We want to sell a hand-cranked beeswax foundation mill. You feed in a plain warm sheet of wax, turn the handle, and it comes out with honeycomb pressed into both faces. It's for small professional beekeepers and clubs who reuse their own wax, often with no mains power. Plan on 1,000 a year at a middle price. The usual sheet is 425 x 200 mm, but some hives need 270 mm wide. Cells must be worker size, 4.9 mm across, give or take 0.1. At an easy 30 turns a minute I want 300 sheets an hour, with no more than 65 N on the handle. It should get a usual sheet down to 65 g, and heavier on request. If one edge comes out thick, the user must be able to correct it. The cells on the two faces have to match, with at least half a cell of correction each way.

It will be abused. People will wind it shut with no wax in, and that mustn't spoil the pattern. When wax jams they'll put 250 N on the handle, then want to open it by 3.5 mm or more. Wax sticks, so the mill must carry its own soapy water and empty without being unbolted. It winters in sheds at -15 °C and gets scalded at 70 °C.

It bolts to the end of a bench with M8 bolts. The handle can swing past the end, and the rest gets 520 mm along the bench and 260 mm across. Two people carry it, so 45 kg at most. We're a small foundry and machine shop. We can't pay for dies for large parts, and our milling machine can't take a job with more than about 1,500 small repeated shapes on one piece.

## Design

## What the wax and the user ask

I assume that warm wax, even a 270 mm sheet, pushes the rollers apart with no more than 2 kN and takes no more than 25 N m to roll. Both are to be tested on the first machine.

- **Off-centre sheet.** A 200 mm sheet against one end of the rollers is 55 mm off centre. With bearings 354 mm apart, one carries 2000 x (177 + 55) / 354 = 1.3 kN.
- **Jam.** 250 N on a 290 mm crank is 72.5 N m.
- **Winter and scalding.** The range is 85 K, which matters wherever two metals are clamped together.

## Which way the sheet runs

The rollers lie one above the other, so the sheet passes level through the nip, 133.5 mm above the bench. Side by side, they would send a 425 mm sheet down into the water.

Sheets go in lengthwise. Rollers 310 mm long take the 270 mm sheet with 20 mm to spare at each side. Feeding 425 mm crosswise would need rollers at least 115 mm longer, and the 470 mm that the mill takes along the bench would become 585.

The lower roller dips into a trough cast in one with the frame. The rim is at 61 mm, the roller's underside at 48 and the journals' underside at 77, so the roller gets wet and the bearings stay above the liquid. A plug at the crank end drains it over the bench's edge.

## Hand force against output

| Drive | Hand force before friction | Usual sheets an hour at 30 turns a minute |
|---|---|---|
| Crank on a roller | 25 / 0.29 = 86 N | 1,131 |
| **2.4 to 1** | **36 N** | **471** |
| 4 to 1 | 22 N | 283 |

Only the middle one meets both limits. Gears of 20 and 48 teeth, module 2.5, have centres of 85 mm, the same as two timing gears of 34. The pinion can therefore run free on an extension of the lower shaft. A separate crank shaft would need bearings of its own.

The reduction is at the left and the timing pair at the right, where the large gear doesn't cover the register screws.

Bare gears would catch fingers, so each pair has a sheet cover on two screws. The right one comes off to reach the register screws. At the left, the large gear's end washer reaches 237 mm from the mill's middle. With a pinion collar 6 mm shorter, the crank's arm would pass at 239.7, only 2.7 mm further out; with this one it passes at 245.7, and the cover's 2 mm front fits between. A slit above lets a long oil spout reach the bearings.

## Cells that meet back to back

Each roller has 72 rings of 55 dies. At the nip's middle the pitch is π x 85 / 55 = 4.86 mm round the roller and 4.94 mm obliquely. Each die ends in three facets sloping 30°. One roller is turned end for end, so its points face the other's hollows.

The bearing blocks meet at 85 mm centres. The facets are then 0.257 mm apart radially, or 0.257 x cos 30° = 0.22 mm square to their faces. Only the bearings' play, about 0.05 mm, and heat close an empty mill further, the latter by 13 x 10⁻⁶ x 85 x 50 = 0.055 mm at 70 °C.

## A roller that the milling machine can finish

One roller has 3,960 dies. Halves would have 1,980 each; thirds have 1,320, under the limit. So three equal drums slide on a 36 mm shaft, with keys across the seams.

The drums are aluminium. In steel, the two rollers would add about 12 kg and take the mill to 53 kg.

They must be pressed together, because the shaft alone would bow about 0.11 mm under 2 kN at its middle, half the facet gap. Aluminium shrinks against steel by 12 x 10⁻⁶ x 310 = 0.0037 mm/K. A solid clamp at 11.8 kN stores only about 0.03 mm of stretch, which 8 K of cooling uses up. A disc spring under the left collar is pressed 1.5 mm instead, with 0.6 mm left before it is flat.

## Setting the gap and the match

Two springs lift the upper blocks against a gap screw at each end, so either edge of the sheet can be corrected. Travel is 4 mm. The teeth are 1.15 modules high above the pitch circle and still overlap by 1.75 mm at full opening.

The upper timing gear is free on its shaft. Its 12 mm lug stands in a 17 mm fork between two opposed screws, on a 25 mm radius. That gives ±2.48 mm, or ±5.7°; half a cell is 3.3°. The match is set at the working gap.

## The jam, followed to the frame

The pinion's teeth carry 72.5 / 0.025 = 2.9 kN, and the upper shaft 174 N m, of which half goes on to the lower roller.

- Drive key: 174 / 0.0125 / (22 x 3) = 211 MPa.
- Timing keys: 87 / 0.0125 / (10 x 3) = 232 MPa.
- Lug: 3.5 kN at 15 mm gives 310 MPa, hence alloy steel.
- Pinion's stub, 17.9 mm, under the teeth and the hand: (3090 x 13 + 250 x 113) / 563 = 122 MPa.
- Left upper bearing: the large gear adds 1.2 kN upward to the wax's 1.3, so up to 2.5 kN reaches the cap. Sideways it adds 3.26 kN, and the timing gear at the far end another 0.25, so 3.5 kN. One leg of the upright, 32 x 26 mm, would bend at 3500 x 89 / 4437 = 70 MPa even without the cap; grey iron GJL-200 breaks at about 200.

With the grip at its highest, 250 N tips the mill with 95 N m. Its weight resists with only 402 x 0.114 = 46 N m, so the bench bolts are essential.

## Materials and making

| Pieces | Material | Process at 1,000 mills a year | What it asks |
|---|---|---|---|
| Frame, caps, crank | cast iron, painted | sand cast, machined | draft, stock on working faces |
| Bearing blocks | cast iron, blackened | milled from bar, bored | guides and bore in one holding |
| Drums | aluminium 6061-T6 | turned from tube, broached, milled | flanks that a pointed cutter leaves |
| Shafts | steel C45 | turned, milled, ground | thread reliefs |
| Gears, pinion | steel C45 | turned, hobbed; keyed bores broached | 17 teeth or more |
| Collars, setting block | steel C45 | turned; milled and broached | round inside corners |
| Lug, grip spindle | 42CrMo4 | turned | thread relief on the spindle |
| End washers | free-cutting steel | turned | plain shape |
| Gear covers | steel sheet DC01, painted | cut, folded, welded | one thickness, 2 mm |
| Setting spacers, in the box (not in the model yet) | steel C45 | milled from flat bar | a slot that slides round the gap screw |
| Bushes | phosphor bronze | turned | bore and outside in one chucking |
| Lifting springs | stainless 304 | coiled | closed ends |
| Grip | bakelite | moulded in a small tool | draft along its axis |

Bought: screws, nuts, keys, disc springs, wave washers and the drain plug.

## Putting it together

1. Fit the plug. Build each roller: keys, drums, right collar, disc spring, left collar one turn past touching, wave washer, bushed blocks.
2. Lower in the lower roller, the springs and the upper roller; bolt on the caps and gap screws.
3. Fit the fixed and large gears, then the adjustable gear with its lug, and the setting block.
4. Screw on the left cover. Through its hole, fit the pinion with the crank, its end washer, the grip and the spindle.
5. Set the match on wax samples with the spacers under the gap screws' heads, then the last of it and the gap without them. Lock the nuts, run thread-locker into the collars and screw on the right cover.

## Check against the brief

| Target | Verdict |
|---|---|
| 270 mm sheet | met, 310 mm |
| 4.9 ±0.1 mm cells | met, 4.86 to 4.94 |
| 300 sheets an hour | 471 without pauses; feeding to be tested |
| 65 N | to be tested, also unoiled: estimated 48 N oiled, 58 N or more if neglected; a 240 mm crank would then ask 58 x 290 / 240 = 70 N |
| 65 g sheet, heavier on request | to be tested, estimated 56 g when closed; the gap screws give heavier |
| Thick edge corrected | met, one gap screw at each end |
| Half a cell each way | met round the rollers, 5.7° against 3.3°; endwise the maker sets the collars, within 0.9 mm |
| Wound shut empty | not shown: 0.14 mm at the dies' edges, less 0.05 of play and 0.055 of heat, leaves 0.035 for run-out, tolerances and 0.16 of gear backlash, to be added up before release; missed if the match is far out and the spacers are left off |
| 250 N in a wax jam | met by calculation: timing keys 232 MPa, where C45 yields at about 305; lug 310, against 900 if quenched and tempered |
| Opens 3.5 mm | met, 4 mm |
| Own water, emptied in place | met for carrying and emptying, under 1 mm stays on the floor; the trough wets only the lower roller, so the upper one needs a wetting felt before release |
| -15 to 70 °C | disc spring met by calculation: 0.4 mm of spring travel left when hot; cold, the drums' bores keep only 0.02 - 12 x 10⁻⁶ x 36 x 35 = 0.005 mm on the shaft, so that fit's tolerances are to be worked out |
| M8 bolts; 520 x 260 mm | met, 9 mm holes; 470 x 228 mm |
| 45 kg | 41 kg as drawn; not shown with the guard, pawl and other parts still to be added, which are to be weighed |
| 1,500 shapes on a piece | met, 1,320, or 1,375 with the tips of the next ring at one end |
| No dies for large parts | met, sand cast or folded |
| 1,000 a year at a middle price | not shown: the milling time of 6,000 drums a year and the cost of all pieces are to be worked out |

Weak spots, all still open:

- As the dies roll in, their edges pass closer than the facets, at an estimated 0.14 mm. If play, heat and tolerances use that up, the blocks must meet further apart, which makes the lightest sheet heavier.
- With the match far out, the dies' tops overlap by up to 86 - 85 = 1 mm when closed, and winding the mill shut would damage them. Large corrections are made with it open by more than 1 mm. For this, two slotted spacers, 6.5 mm thick, are to come in the box; they aren't in the model yet. They go between the gap screws' heads and lock nuts, which are 4.2 mm apart in a closed mill, and hold it 2.3 mm open, or 1.4 with a screw 0.5 mm too long and a nut 0.4 too thin. Samples of doubled wax then show the match, and the last of it is set at the working gap. The spacers are to be tried with the match half a cell out. Whoever leaves the spacers off can still damage the dies, so a stop that holds the mill open while the register is loose must be designed before release.
- Beyond about 2.4 mm of opening the gears knock. That range is only for clearing and cleaning.
- If something hard blocks the lower roller alone, the timing keys carry all 174 N m, or 464 MPa, and bruise; the lug then sees 619 MPa. Both keys must become square-ended and 20 mm long, which brings them back to 232 MPa.
- The seams cross a row of cells. Whether they show on the wax is to be tested.
- The gear covers are open below. At the crank end this opening is 130 x 46 mm and hangs past the bench's edge, so a hand fits in, and its fingers can reach the teeth, which meet 116 - 28 = 88 mm up. Before release, each cover needs a floor of the same sheet, with a hole for drips.
- The covers are also open 16 mm wide above for the oil can, and up to 10 mm wide beside the uprights. A thin finger could get in there, and the teeth meet as little as 40 mm further in, where ISO 13857 asks 80 mm behind a 10 mm slot: the sides need lips and the slit a lid. While the right cover is off for the register screws, its gears are bare, so a pin to lock the crank must be added.
- Safe feeding is missed: the model has neither a guard at the nip nor a pawl. Before release, the feed side needs a guard whose slot passes the sheet but no finger, within the 45 - 41 = 4 kg that are left for all added parts. The outlet must stay open, as wax that sticks is picked off the rollers there, so a pawl that can be lifted by hand must keep them from turning back. Still to be worked out are the slot's height and its distance from the nip, by trials with warm sheets as thick as beekeepers cast them, and a pawl that holds against 250 N on the crank.

design.py (build123d, millimetres) builds the pieces and their assembly, and ends with product, the parts list, where each made piece names the folder of its shop programs. Its other words: bodies: what moves as one, the first standing still; joins: how the copies of a body hold; joints: a tree, each at 0 in the pose drawn; after: joints that move first; flexible: thin and springy; stops: copies that meet at the end of a range; couples: gears, screws, belts and cables; followers: pushed along until they touch; springs: their two ends; order: each copy with the way it comes from, and how far; show: about six seconds of the product at work; stands: false if it is held, hung or bolted down; mounted: what a wall, door or bench holds; edge: stands at a table's edge; yearly: how many are made in a year; spec: the ratings, loads, sizes and flows of such a product. Part 1 of 2:

FILE: design.py
"""Hand-cranked beeswax foundation mill: X runs along the rollers, the crank is at -X."""
from math import acos, cos, degrees, pi, radians, sin, tan

from build123d import *


# Rollers and their dies
ROLLER_D, ROLLER_L, LOWER_Z, CENTRES = 86, 310, 91, 85
UPPER_Z = LOWER_Z + CENTRES
CELLS, RINGS = 55, 72  # worker cells of 4.9 mm
FACET, GROOVE, LAND = 30, 2, 0.2  # slope of the three facets, depth under their point, and what the turned face takes off it
FLANK = 30  # lean of the six flanks, that of the slimmest pointed cutter
POINT_R = ROLLER_D / 2 + LAND  # fully closed, the facets of the two rollers leave a cell floor of 0.2
DRUMS = 3  # a roller is three keyed drums, clamped face to face, as a whole one has too many cells for one job on the mill
DRUM_L, INDEX, RING_PITCH = ROLLER_L / DRUMS, 360 / CELLS, ROLLER_L / RINGS
SIDE = RING_PITCH / 1.5
FIRST_RING = SIDE / 4  # turned end for end, each point faces a hollow
COLLAR_D, COLLAR_T = 80, 3  # the collars are ring nuts: the right one sets the register, and the left one presses the drums against it through a disc spring
NUT_D, NUT_PITCH, NUT_HUB_D, NUT_HUB, NOTCH_W, NOTCH_DEPTH, NOTCH_R = 35, 1.5, 69, 8, 8, 3.5, 1.5  # M35 x 1.5, turned with hook spanners
DISC_D, DISC_BORE, DISC_T, DISC_FREE = 70, 35.5, 3, 5.1  # the disc spring, DIN 2093, keeps 10.7 to 13.1 kN on the drums from -20 to 80 C
SINK_D, SINK, SINK_EDGE = DISC_D + 0.8, NUT_HUB + 3, 0.5  # the room for it and a collar's hub, in both ends of a drum, with the guide clearance of DIN 2093
DISC_X, DISC_H = ROLLER_L / 2 - SINK, DISC_FREE - NUT_PITCH  # as fitted: its collar is drawn one turn past touching
COLLAR_X = DISC_X + DISC_H + NUT_HUB, ROLLER_L / 2  # left and right: the left flange stands 0.6 off the drum, which leaves it room to grow

# Frame
DRAFT = 1
BASE_L, BASE_W, RIM_Z, TOP_Z = 390, 174, 61, 216
UPRIGHT_X, UPRIGHT_W, CAST_X, FACED_X = 179, 110, 162, 167  # the inner faces as cast, at the sole, and as milled
FLARE_R, EDGE_R, ROOT_R = 25, 2, 3
FOOT_W, FOOT_SPAN, FOOT_H, BENCH_Y, BENCH_D = 32, 228, 22, 101, 9  # holes for M8 bench bolts
TROUGH_L, TROUGH_W, TROUGH_R, FLOOR_T = 321, 158, 10, 8
SLOT_W, LEAD_IN = 50, 2
DRAIN_Z, DRAIN_D, DRAIN_PITCH, DRAIN_THREAD, PLUG_L = 14, 12, 1.5, 14, 10  # M12 x 1.5, at the end that faces the bench's edge

# Gear covers, bent from sheet round each pair: open below and toward the frame, with a slit above for the oil can
COVER_X, COVER_T, COVER_W, COVER_R, COVER_LOW, COVER_TOP, OIL_SLIT = 193, 2, 130, 20, 28, 245, 14
COVER_SPAN, COVER_FOOT, COVER_SCREW_Y, COVER_SCREW_Z, COVER_SCREW_L = 170, 30, 77, 43, 16
PINION_PASS = 58  # the pinion goes in through the left cover

# Caps and gap screws
CAP_T, CAP_LAND, CAP_STEP, CAP_H, CROWN_W, PAD_W = 25, 15, 22, 25, 62, 24
BOLT_Y, BOLT_L, BOLT_THREAD, BOLT_HOLE, GAP_SCREW_L, LIFT = 42, 30, 18, 22, 40, 4

# Bearing blocks, bushes and springs
BLOCK_T, LIP_W, LIP_T, LIP_R, LOWER_BACK = 24, 62, 4, 3, 24
UPPER_BACK = TOP_Z - LIFT - UPPER_Z
BLOCK_W, SLOT_FLOOR = SLOT_W - 0.1, LOWER_Z - LOWER_BACK
BUSH_D, FLANGE_D, FLANGE_T = 34, 42, 2
OIL_D, OIL_DEPTH, OIL_AT, OIL_SLANT, CUP_D, CUP_DEPTH = 3, 0.8, 17, 45, 5, 2  # an oil hole slants down from each block's outer face to a groove in its bush
POCKET_D, POCKET_DEPTH = 15, 18
SPRING_D, SPRING_WIRE, SPRING_COILS, SPRING_FREE = 14, 2, 8, 50
WAVE_BORE, WAVE_D, WAVE_T, WAVES, WAVE_FREE = 28, 34.5, 0.4, 3, 3  # a wave washer at the left holds each roller against its right bush
WAVE_GAP, WAVE_PRESSED = 1.5, 0.1  # its room, and how far it is drawn into each face

# Shafts
BODY_D, JOURNAL_D, SEAT_D, STUB_D, CENTRE_D = 36, 28, 25, 18, 6.5
RUN, SLIP, HUB_SLIP, TIGHT, END_PLAY = 0.06, 0.02, 0.04, 0.08, 0.2
BUSHED = 0.1  # a journal's play in its bush, which closes by about 0.05 when it is pressed in
BLOCK_X, BUSH_L = FACED_X - LIP_T, BLOCK_T + LIP_T
THRUST_X, GEAR_X, TAIL_X = BLOCK_X - FLANGE_T, 209, 270
BODY_X, NECK_D, NECK_L = 140, 32.7, 4  # the body ends in a relief and the thread for a collar
SMALL_KEY, LARGE_KEY, KEY_ROOM = (8, 7, 4), (10, 8, 5), 0.3  # DIN 6885, for shafts to 30 and to 38: width, height and depth of the seat
KEY_L, DRUM_KEY_L = 18, 63  # form A; a drum key bridges two drums
DRIVE_KEY_L, CRANK_KEY_L = 22, 28  # forms B and AB: these carry the torque of both rollers
WASHER_D, WASHER_T, WASHER_EDGE, END_SCREW_L, END_THREAD, END_HOLE = 43, 5, 3, 20, 18, 21  # the washer covers the crank's bore

# Gears
MODULE, PRESSURE, BACKLASH, FACE = 2.5, 20, 0.08, 23
ADDENDUM = 1.15 * MODULE  # long teeth, which stay in mesh as the upper roller rises
PINION_TEETH, WHEEL_TEETH, TIMING_TEETH = 20, 48, 34
PINION_FACE, PINION_COLLAR_D, PINION_COLLAR, PINION_HUB_D, PINION_L = 25, 43, 35, 38, 64  # the collar keeps the crank clear of the left cover
PINION_OIL_D, PINION_OIL_AT = 2.5, PINION_COLLAR - 2  # between the left cover and the crank, it feeds the room between the pinion's two bushes
SLEEVE_D, SLEEVE_L, SLEEVE_FLANGE_D, SLEEVE_FLANGE_T, SLEEVE_TIGHT = 22, 22, 28, 1.5, 0.06  # those bushes
SEAT_X, STUB_ROOT = GEAR_X + FACE - 0.5, GEAR_X - 1
PINION_X = STUB_ROOT + END_PLAY + SLEEVE_FLANGE_T
STUB_X = PINION_X + PINION_L + SLEEVE_FLANGE_T + END_PLAY

# Setting block
SETTER_D, SETTER_T, SETTER_TAIL, SETTER_R, SCREW_LEVEL = 54, 21, 35, 3, 13
SPACER_D, SPACER_T = 36, 2  # a boss on the adjustable gear keeps the block clear of the fixed gear's teeth
KEY_ANGLE = -105  # the upper shaft's keys, from the top
LOWER_ANGLE = 22 * INDEX - KEY_ANGLE  # the lower shaft's: the dies are in register when the two add up to whole cells
SETTER_ANGLE = 180 - LOWER_ANGLE - 180 / TIMING_TEETH  # a tooth of the fixed gear stands in a gap of the adjustable one
SKEW = SETTER_ANGLE - KEY_ANGLE  # the fork, from opposite the key
LUG_D, LUG_L, LUG_R, LUG_TIGHT, FORK_W = 12, 42, 25, 0.04, 17
TIMING_SCREW_L, CLAMP_SCREW_L = 35, 25
SETTER_X = GEAR_X + FACE + SPACER_T + END_PLAY

# Crank and grip
CRANK_R, CRANK_ANGLE, CRANK_DRAFT, CRANK_PARTING = 290, 9, 2, 15
HUB_D, HUB_L, BOSS_D, BOSS_TOP = 54, 30, 42, 29
SET_SCREW_L = 8
ARM_T, ARM_ROOT_W, ARM_TIP_W, ARM_IN, OFFSET, BEND = 19, 44, 32, 1, 8, (100, 190)
RECESS, RECESS_DEPTH, RIB, BLEND_R = (45, 260), 5, 7, 15
GRIP_L, GRIP_BELLY, GRIP_ROOT_D, GRIP_D, GRIP_END_D, GRIP_R = 95, 50, 21, 28, 27, 3
SPINDLE_D, SPINDLE_L, HEAD_D, HEAD_L = 14, 82, 19, 11
THREAD_D, THREAD_PITCH, THREAD_L, RELIEF_D, RELIEF_L = 12, 1.75, 20, 9.5, 3  # M12
DRIVER_W, DRIVER_DEPTH, GRIP_PLAY = 2.5, 3, 0.3

UP = (Align.CENTER, Align.CENTER, Align.MIN)
DOWN = (Align.CENTER, Align.CENTER, Align.MAX)
ALONG_X = (0, 90, 0)
CLAMP_WAY = Rot(0, 0, SKEW) * Location((0, 0, SETTER_T / 2), ALONG_X)
DRAIN = Location((-BASE_L / 2, 0, DRAIN_Z), (0, -90, 0))
COVER_SEATS = [Location((end * COVER_X, side * COVER_SCREW_Y, COVER_SCREW_Z), (0, end * 90, 0)) for end in (-1, 1) for side in (-1, 1)]


def lean(height):
    return height * tan(radians(DRAFT))


def mirrored(half):
    """A closed outline from its right half."""
    return [*half, *[(-u, v) for u, v in reversed(half)]]


def frame_casting(stock=0):
    """Trough, uprights and feet, with stock on the sole and the tops."""
    low, toe, top = -stock, RIM_Z + 1, TOP_Z + stock
    with BuildPart() as trough:
        with BuildSketch(Plane.XY.offset(RIM_Z)):
            RectangleRounded(TROUGH_L, TROUGH_W, TROUGH_R)
        extrude(amount=FLOOR_T - RIM_Z, taper=2 * DRAFT)
        fillet(trough.edges().group_by(Axis.Z)[0], TROUGH_R / 2)
    with BuildPart() as frame:
        with BuildSketch(Plane.YZ) as side:
            Polygon(*mirrored([(BASE_W / 2 - lean(low), low), (BASE_W / 2 - lean(toe), toe),
                               (UPRIGHT_W / 2 + lean(TOP_Z - toe), toe), (UPRIGHT_W / 2 - lean(stock), top)]), align=None)
            fillet(side.vertices().group_by(Axis.Y)[1].sort_by(Axis.X)[1:3], FLARE_R)
            fillet(side.vertices().group_by(Axis.Y)[1].sort_by(Axis.X)[::3], ROOT_R)
        extrude(amount=BASE_L / 2 + 1, both=True)
        with BuildSketch(Plane.XZ) as front:
            Polygon(*mirrored([(CAST_X + lean(RIM_Z), RIM_Z), (CAST_X + lean(top + 1), top + 1)]), align=None)
            fillet(front.vertices().group_by(Axis.Y)[0], EDGE_R)
        extrude(amount=BASE_W, both=True, mode=Mode.SUBTRACT)
        for turn in (0, 180):
            split(bisect_by=Plane(Rot(0, 0, turn) * Pos(BASE_L / 2, 0, 0) * Rot(0, 90 - DRAFT, 0)), keep=Keep.BOTTOM)
        fillet(frame.edges().filter_by(lambda e: abs(e.center().X) > UPRIGHT_X and low + 1 < e.center().Z < top - 1), EDGE_R)
        with BuildSketch(Plane.XY.offset(low)):
            with GridLocations(2 * UPRIGHT_X, 0, 2, 1):
                RectangleRounded(FOOT_W + 2 * lean(stock), FOOT_SPAN + 2 * lean(stock), ROOT_R)
        extrude(amount=FOOT_H + stock, taper=DRAFT)
        roots = frame.edges().filter_by_position(Axis.Z, low + 1, FOOT_H + 0.1).filter_by(lambda e: abs(abs(e.center().Y) - BASE_W / 2) < 1)
        fillet(roots.filter_by(lambda e: CAST_X < abs(e.center().X) < UPRIGHT_X + 1), ROOT_R)
        add(trough.part, mode=Mode.SUBTRACT)
    return frame.part


def make_frame():
    with BuildPart() as frame:
        add(frame_casting())
        with Locations((0, 0, SLOT_FLOOR)):
            Box(BASE_L, SLOT_W, TOP_Z, align=UP, mode=Mode.SUBTRACT)
            Box(2 * FACED_X, BASE_W, TOP_Z, align=UP, mode=Mode.SUBTRACT)
        tops = frame.edges().group_by(Axis.Z)[-1]
        chamfer(tops.filter_by(lambda e: abs(e.center().X) < FACED_X + 1 or abs(e.center().Y) < SLOT_W / 2 + 1), LEAD_IN)
        with Locations(DRAIN):
            CounterBoreHole((DRAIN_D - DRAIN_PITCH) / 2, DRAIN_D / 2, DRAIN_THREAD, BASE_L / 2 - TROUGH_L / 2 + TROUGH_R)
        with Locations((0, 0, TOP_Z)), GridLocations(2 * UPRIGHT_X, 2 * BOLT_Y, 2, 2):
            CounterBoreHole(3.4, 4, BOLT_THREAD, BOLT_HOLE)  # M8
        with GridLocations(2 * UPRIGHT_X, 2 * BENCH_Y, 2, 2):
            Hole(BENCH_D / 2)
        for turn in (0, 180):  # milled seats for the gear covers
            with Locations(Rot(0, 0, turn) * Pos(COVER_X, 0, COVER_LOW - 1)):
                Box(10, BASE_W, LOWER_Z - COVER_LOW + 1, align=(Align.MIN, Align.CENTER, Align.MIN), mode=Mode.SUBTRACT)
        with Locations(COVER_SEATS):
            CounterBoreHole(3.4, 4, BOLT_THREAD, BOLT_HOLE)  # M8
    return frame.part


def cap_casting(stock=0):
    """A stepped bridge, with stock on its sole, its bolt lands and its crown."""
    land = CAP_LAND + stock
    with BuildPart() as cap:
        with BuildSketch(Plane.XY.offset(-stock)):
            RectangleRounded(CAP_T + 2 * lean(stock), UPRIGHT_W + 2 * lean(stock), EDGE_R)
        extrude(amount=CAP_H + 3 * stock, taper=DRAFT)
        with BuildSketch(Plane.YZ):
            pad = [(PAD_W / 2 - stock, CAP_H + stock)] if stock else []
            Polygon(*mirrored([(UPRIGHT_W, -CAP_H), (UPRIGHT_W, land), (CROWN_W / 2 + 2 * stock, land), (CROWN_W / 2, CAP_STEP), (PAD_W / 2, CAP_H), *pad]), align=None)
        extrude(amount=CAP_T, both=True, mode=Mode.INTERSECT)
    return cap.part


def make_cap():
    with BuildPart() as cap:
        add(cap_casting())
        Hole(4)  # M8
        with GridLocations(0, 2 * BOLT_Y, 1, 2):
            Hole(4.5)
    return cap.part


def gear_cover(front):
    """X is up and Z points away from the frame; front is where the room inside ends, from the mill's middle."""
    with BuildPart() as cover:
        with Locations((COVER_LOW, 0)):
            Box(COVER_FOOT, COVER_SPAN, COVER_T, align=(Align.MIN, Align.CENTER, Align.MIN))
        for wall, mode in ((COVER_T, Mode.ADD), (0, Mode.SUBTRACT)):
            with BuildSketch() as outline:
                with Locations((COVER_LOW, 0)):
                    Rectangle(COVER_TOP + wall - COVER_LOW, COVER_W + 2 * wall, align=(Align.MIN, Align.CENTER))
                fillet(outline.vertices().group_by(Axis.X)[-1], COVER_R + wall)
            extrude(amount=front - COVER_X + wall, mode=mode)
        with Locations((TOP_Z, 0)):
            Box(COVER_TOP, COVER_SPAN, OIL_SLIT, align=(Align.MIN, Align.CENTER, Align.MIN), mode=Mode.SUBTRACT)
        with Locations((COVER_SCREW_Z, 0)), GridLocations(0, 2 * COVER_SCREW_Y, 1, 2):
            Hole(4.5)
    return cover.part


def make_left_cover():
    with BuildPart() as cover:
        add(gear_cover(GEAR_X + FACE + WASHER_T + 2))
        with Locations((LOWER_Z, 0)):
            Hole(PINION_PASS / 2)
    return cover.part


def make_right_cover():
    return gear_cover(TAIL_X + 3)


def oil_mouth(up):
    """Where the oil hole enters a block; Z points out of it."""
    return Location((up * (BUSH_D / 2 + (BLOCK_T - OIL_AT) * tan(radians(OIL_SLANT))), 0, BLOCK_T), (0, up * OIL_SLANT, 0))


def bearing_block(back, up):
    """+X points to the other roller, and up is 1 if that is above; the lip bears on the upright's inner face."""
    with BuildPart() as block:
        with BuildSketch():
            with Locations((-back, 0)):
                RectangleRounded(back + CENTRES / 2, LIP_W, LIP_R, align=(Align.MIN, Align.CENTER))
        extrude(amount=-LIP_T)
        with Locations((-back, 0)):
            Box(back + CENTRES / 2, BLOCK_W, BLOCK_T, align=(Align.MIN, Align.CENTER, Align.MIN))
        Hole(BUSH_D / 2)
        with Locations(Location((CENTRES / 2, 0, UPRIGHT_X - FACED_X), ALONG_X)):
            Hole(POCKET_D / 2, POCKET_DEPTH)
        with Locations(oil_mouth(up)):
            CounterBoreHole(OIL_D / 2, CUP_D / 2, CUP_DEPTH, BUSH_D / 2)
    return block.part


def make_lower_block():
    return bearing_block(LOWER_BACK, 1)


def make_upper_block():
    return bearing_block(UPPER_BACK, -1)


def make_bush():
    with BuildPart() as bush:
        Cylinder(FLANGE_D / 2, FLANGE_T, align=DOWN)
        Cylinder((BUSH_D + TIGHT) / 2, BUSH_L, align=UP)
        chamfer(bush.edges().sort_by(Axis.Z)[-1], 0.5)
        Hole(JOURNAL_D / 2)
        with Locations((0, 0, LIP_T + OIL_AT)):
            Cylinder(JOURNAL_D / 2 + OIL_DEPTH, OIL_D + 1, mode=Mode.SUBTRACT)
            Cylinder(OIL_D / 2, BUSH_D, rotation=ALONG_X, align=UP, mode=Mode.SUBTRACT)
    return bush.part


def make_spring():
    with BuildPart() as spring:
        Cylinder(SPRING_D / 2, 2 * POCKET_DEPTH, align=UP)
        Hole(SPRING_D / 2 - SPRING_WIRE)
    return spring.part


def die():
    """One cell: a tapered hexagon whose top is three rhombic facets."""
    root, sunk = POINT_R - GROOVE, 0.6
    half = root * sin(pi / CELLS)
    with BuildPart() as boss:
        with BuildSketch(Plane.XY.offset(root - sunk)):
            Polygon(*mirrored([(SIDE / 2, -half), (SIDE, 0), (SIDE / 2, half)]), align=None)
            offset(amount=sunk * tan(radians(FLANK)), kind=Kind.INTERSECTION)
        extrude(amount=sunk + GROOVE - LAND, taper=FLANK)
        for turn in (0, 120, 240):
            split(bisect_by=Plane(Pos(0, 0, POINT_R) * Rot(0, 0, turn) * Rot(0, FACET, 0)), keep=Keep.BOTTOM)
    return boss.part


def make_roller_drum():
    with BuildPart() as band:  # two staggered rings, after which the pattern repeats
        Cylinder(POINT_R - GROOVE - 0.4, 2 * RING_PITCH, rotation=ALONG_X)
        with Locations([Pos(FIRST_RING + ring * RING_PITCH, 0, 0) * Rot((cell + ring / 2) * INDEX, 0, 0) for ring in range(-2, 2) for cell in range(CELLS)]):
            add(die())
        Box(2 * RING_PITCH, 100, 100, mode=Mode.INTERSECT)
    with BuildPart() as bore:
        add(keyed_bore(BODY_D))
        with Locations([Rot(turn, 0, 0) * Pos(0, 0, DRUM_L / 2) for turn in (0, 180)]):
            Cylinder(SINK_D / 2, 2 * SINK)
            Cone(SINK_D / 2, SINK_D / 2 + 2 * SINK_EDGE, 2 * SINK_EDGE)  # leads the spring in, and keeps a burr off the seam
    with BuildPart() as drum:
        add(Solid.fuse(*[place * band.solid() for place in GridLocations(2 * RING_PITCH, 0, RINGS // DRUMS // 2, 1)], glue=True))
        add(bore.part, rotation=(0, -90, 0), mode=Mode.SUBTRACT)
    return drum.part


def make_collar():
    with BuildPart() as collar:
        Cylinder(COLLAR_D / 2, COLLAR_T, align=UP)
        Cylinder(NUT_HUB_D / 2, NUT_HUB, align=DOWN)
        Hole(NUT_D / 2)
        with BuildSketch():
            with PolarLocations(COLLAR_D / 2, 2):
                RectangleRounded(2 * NOTCH_DEPTH, NOTCH_W, NOTCH_R)
        extrude(amount=COLLAR_T, mode=Mode.SUBTRACT)
    return collar.part


# Each end of a shaft, outward from its thread: (diameter, where it ends)
SHOULDERS = THRUST_X - WAVE_GAP, THRUST_X  # left and right
GEAR_END = [(JOURNAL_D - BUSHED, GEAR_X), (SEAT_D - SLIP, SEAT_X)]
TAIL_END = [(JOURNAL_D - BUSHED, GEAR_X), (SEAT_D - RUN, TAIL_X)]
STUB_END = [(JOURNAL_D - BUSHED, STUB_ROOT), (STUB_D - BUSHED, STUB_X)]
GEAR_KEY, SETTER_KEY, CRANK_KEY = GEAR_X + FACE / 2, SETTER_X + SETTER_T / 2, (PINION_COLLAR + PINION_L) / 2

# Key seats: the shaft's diameter, the seat's middle and its length
DRUM_SEATS = [(BODY_D, end * DRUM_L / 2, DRUM_KEY_L) for end in (-1, 1)]
LOWER_SEATS = [*DRUM_SEATS, (SEAT_D, GEAR_KEY, KEY_L)]
UPPER_SEATS = [(SEAT_D, -GEAR_KEY, DRIVE_KEY_L + SMALL_KEY[0]), *DRUM_SEATS, (SEAT_D, SETTER_KEY, KEY_L)]

CRANK_SEAT = PINION_HUB_D, CRANK_KEY + LARGE_KEY[0] / 2, CRANK_KEY_L + LARGE_KEY[0]  # open at the hub's end


def key_size(diameter):
    return SMALL_KEY if diameter <= 30 else LARGE_KEY


def key_seat(diameter, at, length):
    """The room for a key on the +X side of a shaft along Z."""
    width, height, sunk = key_size(diameter)
    with BuildPart() as seat:
        with BuildSketch(Plane.YZ.offset(diameter / 2 - sunk)):
            with Locations((0, at)):
                SlotOverall(length, width, rotation=90)
        extrude(amount=height)
    return seat.part


def shaft_end(shoulder, steps):
    """Half a shaft, from its middle along Z."""
    with BuildPart() as half:
        with Locations((0, 0, BODY_X + NECK_L)):
            Cylinder(NUT_D / 2, shoulder - BODY_X - NECK_L, align=UP)  # M35 x 1.5
        chamfer(half.edges().sort_by(Axis.Z)[-1], 1)
        for diameter, end in [(BODY_D - SLIP, BODY_X), (NECK_D, shoulder), *steps]:
            Cylinder(diameter / 2, end, align=UP)
        rims = half.edges().filter_by(GeomType.CIRCLE)
        chamfer([rims.sort_by(Axis.Z)[-1], rims.group_by(SortBy.RADIUS)[-1].sort_by(Axis.Z)[-1]], 0.5)
        with Locations((0, 0, steps[-1][1])):
            if steps is TAIL_END:
                Cone(0, CENTRE_D / 2, CENTRE_D * cos(pi / 6), align=DOWN, mode=Mode.SUBTRACT)
            else:
                CounterBoreHole(2.5, 3, END_THREAD, END_HOLE)  # M6
    return half.part


def shaft(left, right, seats):
    with BuildPart() as bar:
        add(shaft_end(SHOULDERS[0], left), rotation=(180, 0, 0))
        add(shaft_end(SHOULDERS[1], right))
        for seat in seats:
            add(key_seat(*seat), mode=Mode.SUBTRACT)
    return bar.part


def make_lower_shaft():
    return shaft(STUB_END, GEAR_END, LOWER_SEATS)


def make_upper_shaft():
    return shaft(GEAR_END, TAIL_END, UPPER_SEATS)


def keyway_top(bore):
    _, height, sunk = key_size(bore)
    return bore / 2 + height - sunk + KEY_ROOM


def keyed_bore(bore):
    with BuildPart() as room:
        Cylinder(bore / 2, ROLLER_L)
        Box(keyway_top(bore), key_size(bore)[0], ROLLER_L, align=(Align.MIN, Align.CENTER, Align.CENTER))
    return room.part


def spur(teeth, face):
    """An involute gear with a tooth on +X."""
    pitch = MODULE * teeth / 2
    base, tip, root = pitch * cos(radians(PRESSURE)), pitch + ADDENDUM, pitch - 1.25 * MODULE
    involute = lambda r: tan(acos(base / r)) - acos(base / r)
    half = lambda r: (pi * MODULE / 2 - BACKLASH) / (2 * pitch) + involute(pitch) - involute(max(r, base))
    point = lambda r, angle: (r * cos(angle), r * sin(angle))
    start = root + 0.4 * MODULE
    radii = [start + (tip - start) * k / 5 for k in range(6)]
    heel = half(start) + 0.35 * MODULE / root
    with BuildPart() as gear:
        with BuildSketch() as tooth:
            with BuildLine():
                flank = Spline([point(r, half(r)) for r in radii])
                toe = TangentArc(flank @ 0, point(root, heel), tangent=-(flank % 0))
                Line(toe @ 1, (root / 2, 0))
                mirror(about=Plane.XZ)
                RadiusArc(flank @ 1, point(tip, -half(tip)), tip)
            make_face()
            one = tooth.sketch
            Circle(root)
            with PolarLocations(0, teeth):
                add(one)
        extrude(amount=face)
    return gear.part


def keyed_gear(teeth):
    with BuildPart() as gear:
        add(spur(teeth, FACE))
        add(keyed_bore(SEAT_D), mode=Mode.SUBTRACT)
    return gear.part


def make_large_gear():
    return keyed_gear(WHEEL_TEETH)


def make_fixed_gear():
    return keyed_gear(TIMING_TEETH)


def make_adjustable_gear():
    with BuildPart() as gear:
        add(spur(TIMING_TEETH, FACE))
        Cylinder(SPACER_D / 2, FACE + SPACER_T, align=UP)
        Hole(SEAT_D / 2)
        with Locations((-LUG_R, 0)):
            Hole(LUG_D / 2)
    return gear.part


def make_lug():
    with BuildPart() as lug:
        Cylinder((LUG_D + LUG_TIGHT) / 2, LUG_L, align=UP)
        chamfer(lug.edges().filter_by(GeomType.CIRCLE), 0.5)
    return lug.part

def make_pinion():
    with BuildPart() as pinion:
        add(spur(PINION_TEETH, PINION_FACE))
        Cylinder(PINION_COLLAR_D / 2, PINION_COLLAR, align=UP)
        Cylinder((PINION_HUB_D - HUB_SLIP) / 2, PINION_L, align=UP)
        chamfer(pinion.edges().sort_by(Axis.Z)[-1], 0.5)
        Hole(SLEEVE_D / 2)
        add(key_seat(*CRANK_SEAT), mode=Mode.SUBTRACT)
        with Locations((0, 0, PINION_OIL_AT)):
            Cylinder(PINION_OIL_D / 2, PINION_COLLAR_D, rotation=(-90, 0, 0), align=UP, mode=Mode.SUBTRACT)
    return pinion.part


def make_pinion_bush():
    with BuildPart() as bush:
        Cylinder(SLEEVE_FLANGE_D / 2, SLEEVE_FLANGE_T, align=DOWN)
        Cylinder((SLEEVE_D + SLEEVE_TIGHT) / 2, SLEEVE_L, align=UP)
        chamfer(bush.edges().sort_by(Axis.Z)[-1], 0.5)
        Hole(STUB_D / 2)
    return bush.part


def make_end_washer():
    with BuildPart() as washer:
        Cylinder(WASHER_D / 2, WASHER_T, align=UP)
        chamfer(washer.edges().sort_by(Axis.Z)[-1], WASHER_EDGE)
        with Locations((0, 0, WASHER_T)):
            CounterSinkHole(3.3, 6.75, counter_sink_angle=90)  # for ISO 10642 M6
    return washer.part


def make_setting_block():
    with BuildPart() as block:
        with BuildSketch() as plan:
            Circle(SETTER_D / 2)
            Rectangle(SETTER_TAIL, SETTER_D, align=(Align.MAX, Align.CENTER))
            fillet(plan.vertices().group_by(Axis.X)[0], SETTER_R)
            with Locations((-SETTER_TAIL, 0)):
                SlotCenterToCenter(2 * (SETTER_TAIL - LUG_R), FORK_W, mode=Mode.SUBTRACT)
        extrude(amount=SETTER_T)
        with Locations((-LUG_R, 0, SCREW_LEVEL)):
            Cylinder(4, SETTER_D, rotation=(90, 0, 0), mode=Mode.SUBTRACT)  # M8, timing screws
        with Locations(Rot(0, 0, SKEW)):
            add(keyed_bore(SEAT_D), mode=Mode.SUBTRACT)
        with Locations(CLAMP_WAY):
            Cylinder(4, SETTER_D, align=UP, mode=Mode.SUBTRACT)  # M8, clamp screw
    return block.part


def arm_band(low, high):
    """The arm's offset, seen from its edge, between two heights at the hub."""
    with BuildPart() as band:
        with BuildSketch(Plane.XZ):
            with BuildLine():
                for z in (low, high):
                    Line((0, z), (BEND[0], z))
                    Spline((BEND[0], z), (BEND[1], z + OFFSET), tangents=[(1, 0), (1, 0)])
                    Line((BEND[1], z + OFFSET), (CRANK_R, z + OFFSET))
                Line((0, low), (0, high))
                Line((CRANK_R, low + OFFSET), (CRANK_R, high + OFFSET))
            make_face()
        extrude(amount=HUB_D, both=True)
    return band.part


def crank_casting(stock=0):
    """Arm, hub and boss, drafted both ways from the parting, with stock on the bosses."""
    parting = Plane.XY.offset(CRANK_PARTING)
    half = lambda x: (ARM_ROOT_W + (ARM_TIP_W - ARM_ROOT_W) * x / CRANK_R) / 2
    plan = lambda a, b, rib: [(a, rib - half(a)), (b, rib - half(b)), (b, half(b) - rib), (a, half(a) - rib)]
    with BuildPart() as recess:
        with BuildSketch(Plane.XY) as mouth:
            Polygon(*plan(*RECESS, RIB - 1), align=None)
            fillet(mouth.vertices(), 8)
        extrude(amount=CRANK_PARTING, taper=8)
        add(arm_band(-ARM_T, ARM_IN + RECESS_DEPTH), mode=Mode.INTERSECT)
        fillet(recess.edges().filter_by(lambda e: min(v.Z for v in e.vertices()) > 1 and abs(e.tangent_at(0.5).Y) < 0.99), EDGE_R)
    with BuildPart() as crank:
        with BuildSketch(parting):
            Polygon(*plan(0, CRANK_R, 0), align=None)
        extrude(amount=ARM_T, both=True, taper=CRANK_DRAFT)
        add(arm_band(ARM_IN, ARM_IN + ARM_T), mode=Mode.INTERSECT)
        add(recess.part, mode=Mode.SUBTRACT)
        for x, diameter, low, high in ((0, HUB_D, -stock, HUB_L + stock), (CRANK_R, BOSS_D, ARM_IN + OFFSET - 1, BOSS_TOP + stock)):
            with BuildSketch(parting) as disc:
                with Locations((x, 0)):
                    Circle(diameter / 2)
            for z in (low, high):
                extrude(disc.sketch, amount=z - CRANK_PARTING, taper=CRANK_DRAFT)
        blends = crank.edges().filter_by(lambda e: e.geom_type != GeomType.CIRCLE and e.length < ARM_T and abs(e.tangent_at(0.5).Z) > 0.9 and abs(e.center().Y) > ARM_TIP_W / 2 - 0.5)
        fillet(blends, BLEND_R)
    return crank.part


def make_crank():
    with BuildPart() as crank:
        add(crank_casting())
        add(keyed_bore(PINION_HUB_D), mode=Mode.SUBTRACT)
        with Locations((CRANK_R, 0)):
            Hole(THREAD_D / 2)
        with Locations((0, 0, HUB_L / 2)):
            Cylinder(4, HUB_D, rotation=ALONG_X, align=DOWN, mode=Mode.SUBTRACT)  # M8 set screw
    return crank.part


def make_grip():
    seat, head, shoulder = (SPINDLE_D + GRIP_PLAY) / 2, (HEAD_D + GRIP_PLAY) / 2, SPINDLE_L - 1
    with BuildPart() as grip:
        with BuildSketch(Plane.XZ) as section:
            with BuildLine():
                TangentArc((GRIP_D / 2, GRIP_BELLY), (GRIP_ROOT_D / 2, 0), tangent=(-0.015, -1))
                Polyline((GRIP_ROOT_D / 2, 0), (seat, 0), (seat + 0.8, shoulder), (head, shoulder), (head + 0.15, GRIP_L),
                         (GRIP_END_D / 2, GRIP_L), (GRIP_D / 2, GRIP_BELLY))
            make_face()
            fillet(section.vertices().group_by(Axis.Y)[-1].sort_by(Axis.X)[-1], GRIP_R)
        revolve(axis=Axis.Z)
    return grip.part


def make_spindle():
    with BuildPart() as spindle:
        Cylinder(SPINDLE_D / 2, SPINDLE_L, align=UP)
        Cylinder(RELIEF_D / 2, RELIEF_L, align=DOWN)
        with Locations((0, 0, -RELIEF_L)):
            Cylinder(THREAD_D / 2, THREAD_L - RELIEF_L, align=DOWN)
        with Locations((0, 0, SPINDLE_L)):
            Cylinder(HEAD_D / 2, HEAD_L, align=UP)
        ends = spindle.edges().filter_by(GeomType.CIRCLE).sort_by(Axis.Z)
        chamfer([ends[0], ends[-1]], 1)
        with Locations((0, 0, SPINDLE_L + HEAD_L)):
            Box(HEAD_D, DRIVER_W, DRIVER_DEPTH, align=DOWN, mode=Mode.SUBTRACT)
    return spindle.part


# Standard parts
def hexagon(height):
    """Head or nut of M8, 13 across flats."""
    with BuildPart() as part:
        Cylinder(7.55, height, align=UP)
        chamfer(part.edges().filter_by(GeomType.CIRCLE), 0.8)
        with BuildSketch():
            RegularPolygon(6.5, 6, major_radius=False)
        extrude(amount=height, mode=Mode.INTERSECT)
    return part.part


def make_bolt(length):
    with BuildPart() as bolt:
        Cylinder(4, length, align=DOWN)
        chamfer(bolt.edges().sort_by(Axis.Z)[0], 0.6)
        add(hexagon(5.3))
    return bolt.part


def make_nut(height):
    with BuildPart() as nut:
        add(hexagon(height))
        Hole(4)
    return nut.part


def socket(across, depth):
    with BuildPart() as room:
        with BuildSketch():
            RegularPolygon(across / 2, 6, major_radius=False)
        extrude(amount=-depth)
    return room.part


def make_end_screw():
    with BuildPart() as screw:
        Cylinder(3, END_SCREW_L, align=DOWN)
        Cone(3, 6.72, 3.72, align=DOWN)
        add(socket(4, 2.5), mode=Mode.SUBTRACT)
    return screw.part


def make_set_screw():
    with BuildPart() as screw:
        Cylinder(4, SET_SCREW_L, align=DOWN)
        chamfer(screw.edges().sort_by(Axis.Z)[0], 0.6)
        add(socket(4, 3), mode=Mode.SUBTRACT)
    return screw.part


def make_drain_plug():
    with BuildPart() as plug:
        Cylinder(DRAIN_D / 2, PLUG_L, align=DOWN)
        chamfer(plug.edges().sort_by(Axis.Z)[0], 0.8)
        add(socket(6, 5), mode=Mode.SUBTRACT)
    return plug.part


def make_wave_washer():
    swing = (WAVE_GAP - WAVE_T) / 2 + WAVE_PRESSED
    wave = lambda d: [Vector(d / 2, 0, (WAVE_GAP - WAVE_T) / 2 + swing * cos(radians(WAVES * a))).rotate(Axis.Z, a) for a in range(0, 360, 15)]
    with BuildPart() as washer:
        with BuildLine() as rims:
            for diameter in (WAVE_BORE, WAVE_D):
                Spline(wave(diameter), periodic=True)
        extrude(Face.make_surface_from_curves(*rims.edges()), WAVE_T, dir=(0, 0, 1))
    return washer.part


def make_disc_spring():
    """As fitted: its rim bears on the drum, and the edge of its bore on the collar's hub."""
    with BuildPart() as disc:
        with BuildSketch(Plane.XZ):
            Polygon((DISC_D / 2, 0), (DISC_D / 2, DISC_T), (DISC_BORE / 2, DISC_H), (DISC_BORE / 2, DISC_H - DISC_T), align=None)
        revolve(axis=Axis.Z)
    return disc.part


def make_key(diameter, length, square=()):
    """It lies as on its shaft; the ends that aren't square (-1, 1) are round."""
    width, height, sunk = key_size(diameter)
    with BuildPart() as key:
        add(key_seat(diameter, 0, length))
        for end in square:
            with Locations((diameter / 2 - sunk, 0, end * length / 4)):
                Box(height, width, length / 2, align=(Align.MIN, Align.CENTER, Align.CENTER))
    return key.part


def on_shaft(x, z, angle=0, way=None):
    """Z points outward along a roller's axis, X at an angle from the top toward the back."""
    return Plane((x, 0, z), x_dir=(0, sin(radians(angle)), cos(radians(angle))), z_dir=(way or (1 if x >= 0 else -1), 0, 0)).location


ENDS, AXES = (-1, 1), ((LOWER_Z, LOWER_ANGLE, 0), (UPPER_Z, KEY_ANGLE, 180))  # each roller: its height, its keys, and its drums turned end for end
setter = on_shaft(SETTER_X, UPPER_Z, SETTER_ANGLE)
timing = [setter * Pos(-LUG_R, 0, SCREW_LEVEL) * Rot(-90 * side, 0, 0) for side in ENDS]
pinion = on_shaft(-PINION_X, LOWER_Z, CRANK_ANGLE)
crank = pinion * Pos(0, 0, PINION_COLLAR)
spindle = crank * Pos(CRANK_R, 0, BOSS_TOP)
washers = [on_shaft(-STUB_X, LOWER_Z), on_shaft(GEAR_X + FACE, LOWER_Z), on_shaft(-GEAR_X - FACE, UPPER_Z)]
SPRING_Z = LOWER_Z + CENTRES / 2 - POCKET_DEPTH

if __name__ == "__main__":
    drum, collar, bush, cap, spring = make_roller_drum(), make_collar(), make_bush(), make_cap(), make_spring()
    lower_block, upper_block, washer, key = make_lower_block(), make_upper_block(), make_end_washer(), make_key(SEAT_D, KEY_L)
    cap_bolt, gap_screw, timing_screw = make_bolt(BOLT_L), make_bolt(GAP_SCREW_L), make_bolt(TIMING_SCREW_L)
    nut, thin_nut, end_screw, drum_key = make_nut(6.8), make_nut(4), make_end_screw(), make_key(BODY_D, DRUM_KEY_L)
    wave_washer, disc_spring, pinion_bush, cover_screw = make_wave_washer(), make_disc_spring(), make_pinion_bush(), make_bolt(COVER_SCREW_L)
    assembly = Compound(children=[
        Location() * make_frame(),  # Frame-1
        DRAIN * Pos(0, 0, -1) * make_drain_plug(),  # Drain plug-1
        *[Pos(end * UPRIGHT_X, 0, TOP_Z) * cap for end in ENDS],  # Cap
        *[Pos(end * UPRIGHT_X, side * BOLT_Y, TOP_Z + CAP_LAND) * cap_bolt for end in ENDS for side in ENDS],  # Cap bolt
        *[Pos(end * UPRIGHT_X, 0, UPPER_Z + UPPER_BACK + GAP_SCREW_L) * gap_screw for end in ENDS],  # Gap screw
        *[Pos(end * UPRIGHT_X, 0, TOP_Z + CAP_H) * nut for end in ENDS],  # Lock nut
        *[on_shaft(end * FACED_X, LOWER_Z) * lower_block for end in ENDS],  # Lower block
        *[on_shaft(end * FACED_X, UPPER_Z, 180) * upper_block for end in ENDS],  # Upper block
        *[on_shaft(end * BLOCK_X, z) * bush for z, *_ in AXES for end in ENDS],  # Bush
        *[on_shaft(-SHOULDERS[0], z) * wave_washer for z, *_ in AXES],  # Wave washer
        *[Pos(end * UPRIGHT_X, 0, SPRING_Z) * spring for end in ENDS],  # Spring
        on_shaft(0, LOWER_Z, LOWER_ANGLE) * make_lower_shaft(),  # Lower shaft-1
        on_shaft(0, UPPER_Z, KEY_ANGLE) * make_upper_shaft(),  # Upper shaft-1
        *[Location((k * DRUM_L, 0, z), (-angle, 0, turn)) * drum for z, angle, turn in AXES for k in (-1, 0, 1)],  # Roller drum
        *[on_shaft(end * DRUM_L / 2, z, angle) * drum_key for z, angle, _ in AXES for end in ENDS],  # Drum key
        *[on_shaft(-DISC_X, z) * disc_spring for z, *_ in AXES],  # Disc spring
        *[on_shaft(end * x, z) * collar for z, *_ in AXES for end, x in zip(ENDS, COLLAR_X)],  # Collar
        on_shaft(GEAR_KEY, LOWER_Z, LOWER_ANGLE) * key,  # Key-1
        on_shaft(SETTER_KEY, UPPER_Z, KEY_ANGLE) * key,  # Key-2
        pinion * Pos(0, 0, CRANK_KEY) * make_key(PINION_HUB_D, CRANK_KEY_L, [1]),  # Crank key-1
        on_shaft(-GEAR_KEY, UPPER_Z, KEY_ANGLE) * make_key(SEAT_D, DRIVE_KEY_L, ENDS),  # Drive key-1
        on_shaft(GEAR_X, LOWER_Z, LOWER_ANGLE) * make_fixed_gear(),  # Fixed gear-1
        on_shaft(-GEAR_X, UPPER_Z, KEY_ANGLE) * make_large_gear(),  # Large gear-1
        on_shaft(GEAR_X + END_PLAY / 2, UPPER_Z, SETTER_ANGLE) * make_adjustable_gear(),  # Adjustable gear-1
        on_shaft(GEAR_X + 1, UPPER_Z, SETTER_ANGLE) * Pos(-LUG_R, 0, 0) * make_lug(),  # Lug-1
        setter * make_setting_block(),  # Setting block-1
        *[place * Pos(0, 0, (LUG_D + LUG_TIGHT) / 2 + TIMING_SCREW_L) * timing_screw for place in timing],  # Timing screw
        *[place * Pos(0, 0, SETTER_D / 2) * thin_nut for place in timing],  # Timing nut
        setter * CLAMP_WAY * Pos(0, 0, keyway_top(SEAT_D) - KEY_ROOM + CLAMP_SCREW_L) * make_bolt(CLAMP_SCREW_L),  # Clamp screw-1
        pinion * make_pinion(),  # Pinion-1
        *[pinion * Location((0, 0, z), (turn, 0, 0)) * pinion_bush for z, turn in ((0, 0), (PINION_L, 180))],  # Pinion bush
        crank * make_crank(),  # Crank-1
        crank * Location((-(PINION_HUB_D - HUB_SLIP) / 2 - SET_SCREW_L, 0, HUB_L / 2), (0, -90, 0)) * make_set_screw(),  # Set screw-1
        spindle * make_spindle(),  # Spindle-1
        spindle * Pos(0, 0, 0.5) * make_grip(),  # Grip-1
        *[place * washer for place in washers],  # End washer
        *[place * Pos(0, 0, WASHER_T - 0.03) * end_screw for place in washers],  # End screw
        on_shaft(-COVER_X, 0) * make_left_cover(),  # Left cover-1
        on_shaft(COVER_X, 0) * make_right_cover(),  # Right cover-1
        *[place * Pos(0, 0, COVER_T) * cover_screw for place in COVER_SEATS],  # Cover screw
    ])

GREEN, BLACK, STEEL, ALLOY = "#17623f paint", "blackened steel", "steel C45", "alloy steel 42CrMo4"


def copies(name, *numbers):
    return [f"{name}-{n}" for n in numbers]


def put(names, way, travel):
    return {"put": names.split(", "), "from": list(way), "travel": travel}


def along(place, way=1):
    return list(Plane(place).z_dir * way)


def roller_steps(name, n):
    """Keys, drums, disc spring, collars and bushed blocks go on a shaft; n is 0 below and 1 above."""
    steps = [{"put": [f"{name} shaft-1"]}, put(", ".join(copies("Drum key", 2 * n + 1, 2 * n + 2)), Plane(on_shaft(0, 0, AXES[n][1])).x_dir, 10),
             put(f"Roller drum-{3 * n + 2}", RIGHT, 340), put(f"Roller drum-{3 * n + 1}", LEFT, 240), put(f"Roller drum-{3 * n + 3}", RIGHT, 240),
             put(f"Collar-{2 * n + 2}", RIGHT, 130), put(f"Disc spring-{n + 1}", LEFT, 130), put(f"Collar-{2 * n + 1}", LEFT, 130), put(f"Wave washer-{n + 1}", LEFT, 120)]
    for k, way in ((1, LEFT), (2, RIGHT)):
        steps += [{"group": f"{name} bearing {k}", "steps": [{"put": [f"{name} block-{k}"]}, put(f"Bush-{2 * n + k}", [-v for v in way], 30)]},
                  put(f"@{name} bearing {k}", way, 120)]
    return [{"group": f"{name} roller", "steps": steps}, put(f"@{name} roller", ABOVE, 200)]


def thread(d, pitch, start, end, male=False):
    return {"male": male, "d": d, "pitch": pitch, "from": list(start), "to": list(end)}

def key_name(form, diameter, length):
    return {"bought": "parallel key DIN 6885 {} {}x{}x{}".format(form, *key_size(diameter)[:2], length), "material": STEEL}


def joint(name, kind, on, at, axis, **more):
    return {"name": name, "type": kind, "on": on, "moves": name, "at": list(at), "axis": list(axis), **more}


LEFT, RIGHT, ABOVE, BELOW = [-1, 0, 0], [1, 0, 0], [0, 0, 1], [0, 0, -1]
PITCH = 1.25  # M8
LUG_PLAY = (FORK_W - LUG_D - LUG_TIGHT) / 2
OPEN, BACKED_OFF = 360 * LIFT / PITCH, 360 * LUG_PLAY / PITCH
REGISTER = degrees(LUG_PLAY / LUG_R)
KEY_WAY = along(setter * CLAMP_WAY)
SHAFT_THREADS = [thread(NUT_D, NUT_PITCH, (0, 0, end * (BODY_X + NECK_L)), (0, 0, end * x), male=True) for end, x in zip(ENDS, SHOULDERS)]
product = {
    "name": "Beeswax foundation mill",
    "yearly": 1000,
    "pieces": {
        "Frame": {"folder": "frame", "material": "cast iron", "finish": GREEN},
        "Cap": {"folder": "cap", "material": "cast iron", "finish": GREEN, "threads": [thread(8, PITCH, (0, 0, 0), (0, 0, CAP_H))]},
        "Crank": {"folder": "crank", "material": "cast iron", "finish": GREEN, "threads": [thread(THREAD_D, THREAD_PITCH, (CRANK_R, 0, ARM_IN + OFFSET), (CRANK_R, 0, BOSS_TOP))]},
        "Lower block": {"folder": "lower_block", "material": "cast iron", "finish": BLACK},
        "Upper block": {"folder": "upper_block", "material": "cast iron", "finish": BLACK},
        "Bush": {"folder": "bush", "material": "phosphor bronze"},
        "Pinion bush": {"folder": "pinion_bush", "material": "phosphor bronze"},
        "Spring": {"folder": "spring", "material": "stainless steel 304"},
        "Lower shaft": {"folder": "lower_shaft", "material": STEEL, "finish": BLACK, "threads": SHAFT_THREADS},
        "Upper shaft": {"folder": "upper_shaft", "material": STEEL, "finish": BLACK, "threads": SHAFT_THREADS},
        "Roller drum": {"folder": "roller_drum", "material": "aluminium 6061-T6"},
        "Collar": {"folder": "collar", "material": STEEL, "finish": BLACK, "threads": [thread(NUT_D, NUT_PITCH, (0, 0, -NUT_HUB), (0, 0, COLLAR_T))]},
        "Large gear": {"folder": "large_gear", "material": STEEL, "finish": BLACK},
        "Fixed gear": {"folder": "fixed_gear", "material": STEEL, "finish": BLACK},
        "Adjustable gear": {"folder": "adjustable_gear", "material": STEEL, "finish": BLACK},
        "Lug": {"folder": "lug", "material": ALLOY, "finish": BLACK},
        "Pinion": {"folder": "pinion", "material": STEEL, "finish": BLACK},
        "Setting block": {"folder": "setting_block", "material": STEEL, "finish": BLACK,
                          "threads": [thread(8, PITCH, (-LUG_R, side * FORK_W / 2, SCREW_LEVEL), (-LUG_R, side * SETTER_D / 2, SCREW_LEVEL)) for side in ENDS]},
        "End washer": {"folder": "end_washer", "material": "free-cutting steel 11SMnPb30", "finish": BLACK},
        "Spindle": {"folder": "spindle", "material": ALLOY, "finish": "zinc steel",
                    "threads": [thread(THREAD_D, THREAD_PITCH, (0, 0, -THREAD_L), (0, 0, -RELIEF_L), male=True)]},
        "Grip": {"folder": "grip", "material": "bakelite", "finish": "black plastic"},
        "Left cover": {"folder": "left_cover", "material": "steel DC01", "finish": GREEN},
        "Right cover": {"folder": "right_cover", "material": "steel DC01", "finish": GREEN},
        "Cover screw": {"bought": f"ISO4017 M8x{COVER_SCREW_L}", "finish": "zinc steel"},
        "Cap bolt": {"bought": f"ISO4017 M8x{BOLT_L}", "finish": GREEN},
        "Gap screw": {"bought": f"ISO4017 M8x{GAP_SCREW_L}", "finish": "zinc steel"},
        "Lock nut": {"bought": "ISO4032 M8", "finish": "zinc steel"},
        "Timing screw": {"bought": f"ISO4017 M8x{TIMING_SCREW_L}", "finish": "zinc steel"},
        "Timing nut": {"bought": "ISO4035 M8", "finish": BLACK},
        "Clamp screw": {"bought": f"ISO4017 M8x{CLAMP_SCREW_L}", "finish": "zinc steel"},
        "End screw": {"bought": f"ISO10642 M6x{END_SCREW_L}"},
        "Set screw": {"bought": f"ISO4026 M8x{SET_SCREW_L}"},
        "Drain plug": {"bought": f"taper plug DIN 906 M{DRAIN_D}x{DRAIN_PITCH}", "material": "brass C360",
                       "threads": [thread(DRAIN_D, DRAIN_PITCH, (0, 0, 0), (0, 0, -PLUG_L), male=True)]},
        "Wave washer": {"bought": f"wave washer for bearings {WAVE_BORE}x{WAVE_D}x{WAVE_T}, {WAVE_FREE} high when free, 100 N as fitted",
                        "material": "stainless spring steel 301", "flexible": True},
        "Disc spring": {"bought": f"disc spring DIN 2093 {DISC_D}x{DISC_BORE}x{DISC_T}, zinc flake coated, {DISC_FREE} high when free, 11.8 kN as fitted",
                        "material": "spring steel", "finish": "zinc steel"},
        "Key": key_name("A", SEAT_D, KEY_L),
        "Drum key": key_name("A", BODY_D, DRUM_KEY_L),
        "Drive key": key_name("B", SEAT_D, DRIVE_KEY_L),
        "Crank key": key_name("AB", PINION_HUB_D, CRANK_KEY_L),
    },

    "bodies": {
        "frame": ["Frame-1"],
        "gap": [*copies("Upper block", 1, 2), *copies("Bush", 3, 4)],
        "lower roller": ["Lower shaft-1", *copies("Roller drum", 1, 2, 3), *copies("Drum key", 1, 2), *copies("Collar", 1, 2), "Key-1", "Fixed gear-1",
                         "Disc spring-1", "Wave washer-1", *copies("End washer", 1, 2), *copies("End screw", 1, 2)],
        "upper roller": ["Upper shaft-1", *copies("Roller drum", 4, 5, 6), *copies("Drum key", 3, 4), *copies("Collar", 3, 4), "Key-2", "Drive key-1",
                         "Disc spring-2", "Wave washer-2", "Large gear-1", "End washer-3", "End screw-3", "Setting block-1", "Clamp screw-1"],
        "register": ["Adjustable gear-1", "Lug-1"],
        "crank": ["Pinion-1", *copies("Pinion bush", 1, 2), "Crank key-1", "Crank-1", "Set screw-1", "Spindle-1"],
        "grip": ["Grip-1"],
        **{f"gap screw {k}": [f"Gap screw-{k}", f"Lock nut-{k}"] for k in (1, 2)},
        **{f"timing screw {k}": [f"Timing screw-{k}", f"Timing nut-{k}"] for k in (1, 2)},
    },
    "joins": [
        *[[f"Bush-{2 * n + k}", f"{name} block-{k}", "press"] for n, name in enumerate(("Lower", "Upper")) for k in (1, 2)],
        ["Pinion bush-1", "Pinion-1", "press"], ["Pinion bush-2", "Pinion-1", "press"], ["Lug-1", "Adjustable gear-1", "press"],
        # Thread-locking adhesive on the screws that turn with the rollers or the crank and have no lock nut
        ["Spindle-1", "Crank-1", "glue"], ["Set screw-1", "Crank-1", "glue"], ["Clamp screw-1", "Setting block-1", "glue"],
        *[[f"End screw-{k}", f"{name} shaft-1", "glue"] for k, name in ((1, "Lower"), (2, "Lower"), (3, "Upper"))],
        # The collars are locked likewise, with a wicking grade that is run into their threads once the register is set
        *[[f"Collar-{2 * n + k}", f"{name} shaft-1", "glue"] for n, name in enumerate(("Lower", "Upper")) for k in (1, 2)],
    ],
    "joints": [
        *[joint(f"gap screw {k}", "screw", "frame", (end * UPRIGHT_X, 0, TOP_Z), ABOVE, pitch=PITCH, range=[0, OPEN], holds_by=[f"Lock nut-{k}", f"Cap-{k}"], **first)
          for k, end, first in zip((1, 2), ENDS, ({"after": {"gap screw 2": OPEN}}, {}))],
        # Wax is rolled in the first 0.5 mm and the dies part at 1; the gears run evenly to 2.4, and their tips still overlap by 1.75 at the stop
        joint("gap", "slide", "frame", (0, 0, UPPER_Z), ABOVE, range=[0, LIFT]),
        joint("lower roller", "hinge", "frame", (0, 0, LOWER_Z), RIGHT),
        joint("upper roller", "hinge", "gap", (0, 0, UPPER_Z), RIGHT),
        joint("crank", "hinge", "frame", pinion.position, RIGHT, holds_by="hand"),  # it runs on the stub of the lower shaft
        joint("grip", "hinge", "crank", spindle.position, RIGHT),
        # A timing screw also goes in by as much as its opposite has come out, and pushes the lug before it
        *[joint(f"timing screw {k}", "screw", "upper roller", place.position, along(place), pitch=PITCH, range=[0, BACKED_OFF], holds_by=[f"Timing nut-{k}", "Setting block-1"])
          for k, place in zip((1, 2), timing)],
        joint("register", "hinge", "upper roller", setter.position, RIGHT, range=[-REGISTER, REGISTER], holds_by=["Timing screw-1", "Lug-1"],
              after={"gap screw 1": OPEN, "gap screw 2": OPEN, "timing screw 1": BACKED_OFF, "timing screw 2": BACKED_OFF}),
    ],
    "stops": [{"joint": "gap", "at": 0, "between": ["Upper block-1", "Lower block-1"]}, {"joint": "gap", "at": LIFT, "between": ["Upper block-1", "Cap-1"]}],
    "couples": [{"follows": "upper roller", "drive": "crank", "ratio": -PINION_TEETH / WHEEL_TEETH, "between": ["Large gear-1", "Pinion-1"]},
                {"follows": "lower roller", "drive": "upper roller", "ratio": -1, "between": ["Fixed gear-1", "Adjustable gear-1"]}],
    "springs": [{"copy": f"Spring-{k}", "from": ["frame", [end * UPRIGHT_X, 0, SPRING_Z]], "to": ["gap", [end * UPRIGHT_X, 0, SPRING_Z + 2 * POCKET_DEPTH]]}
                for k, end in zip((1, 2), ENDS)],
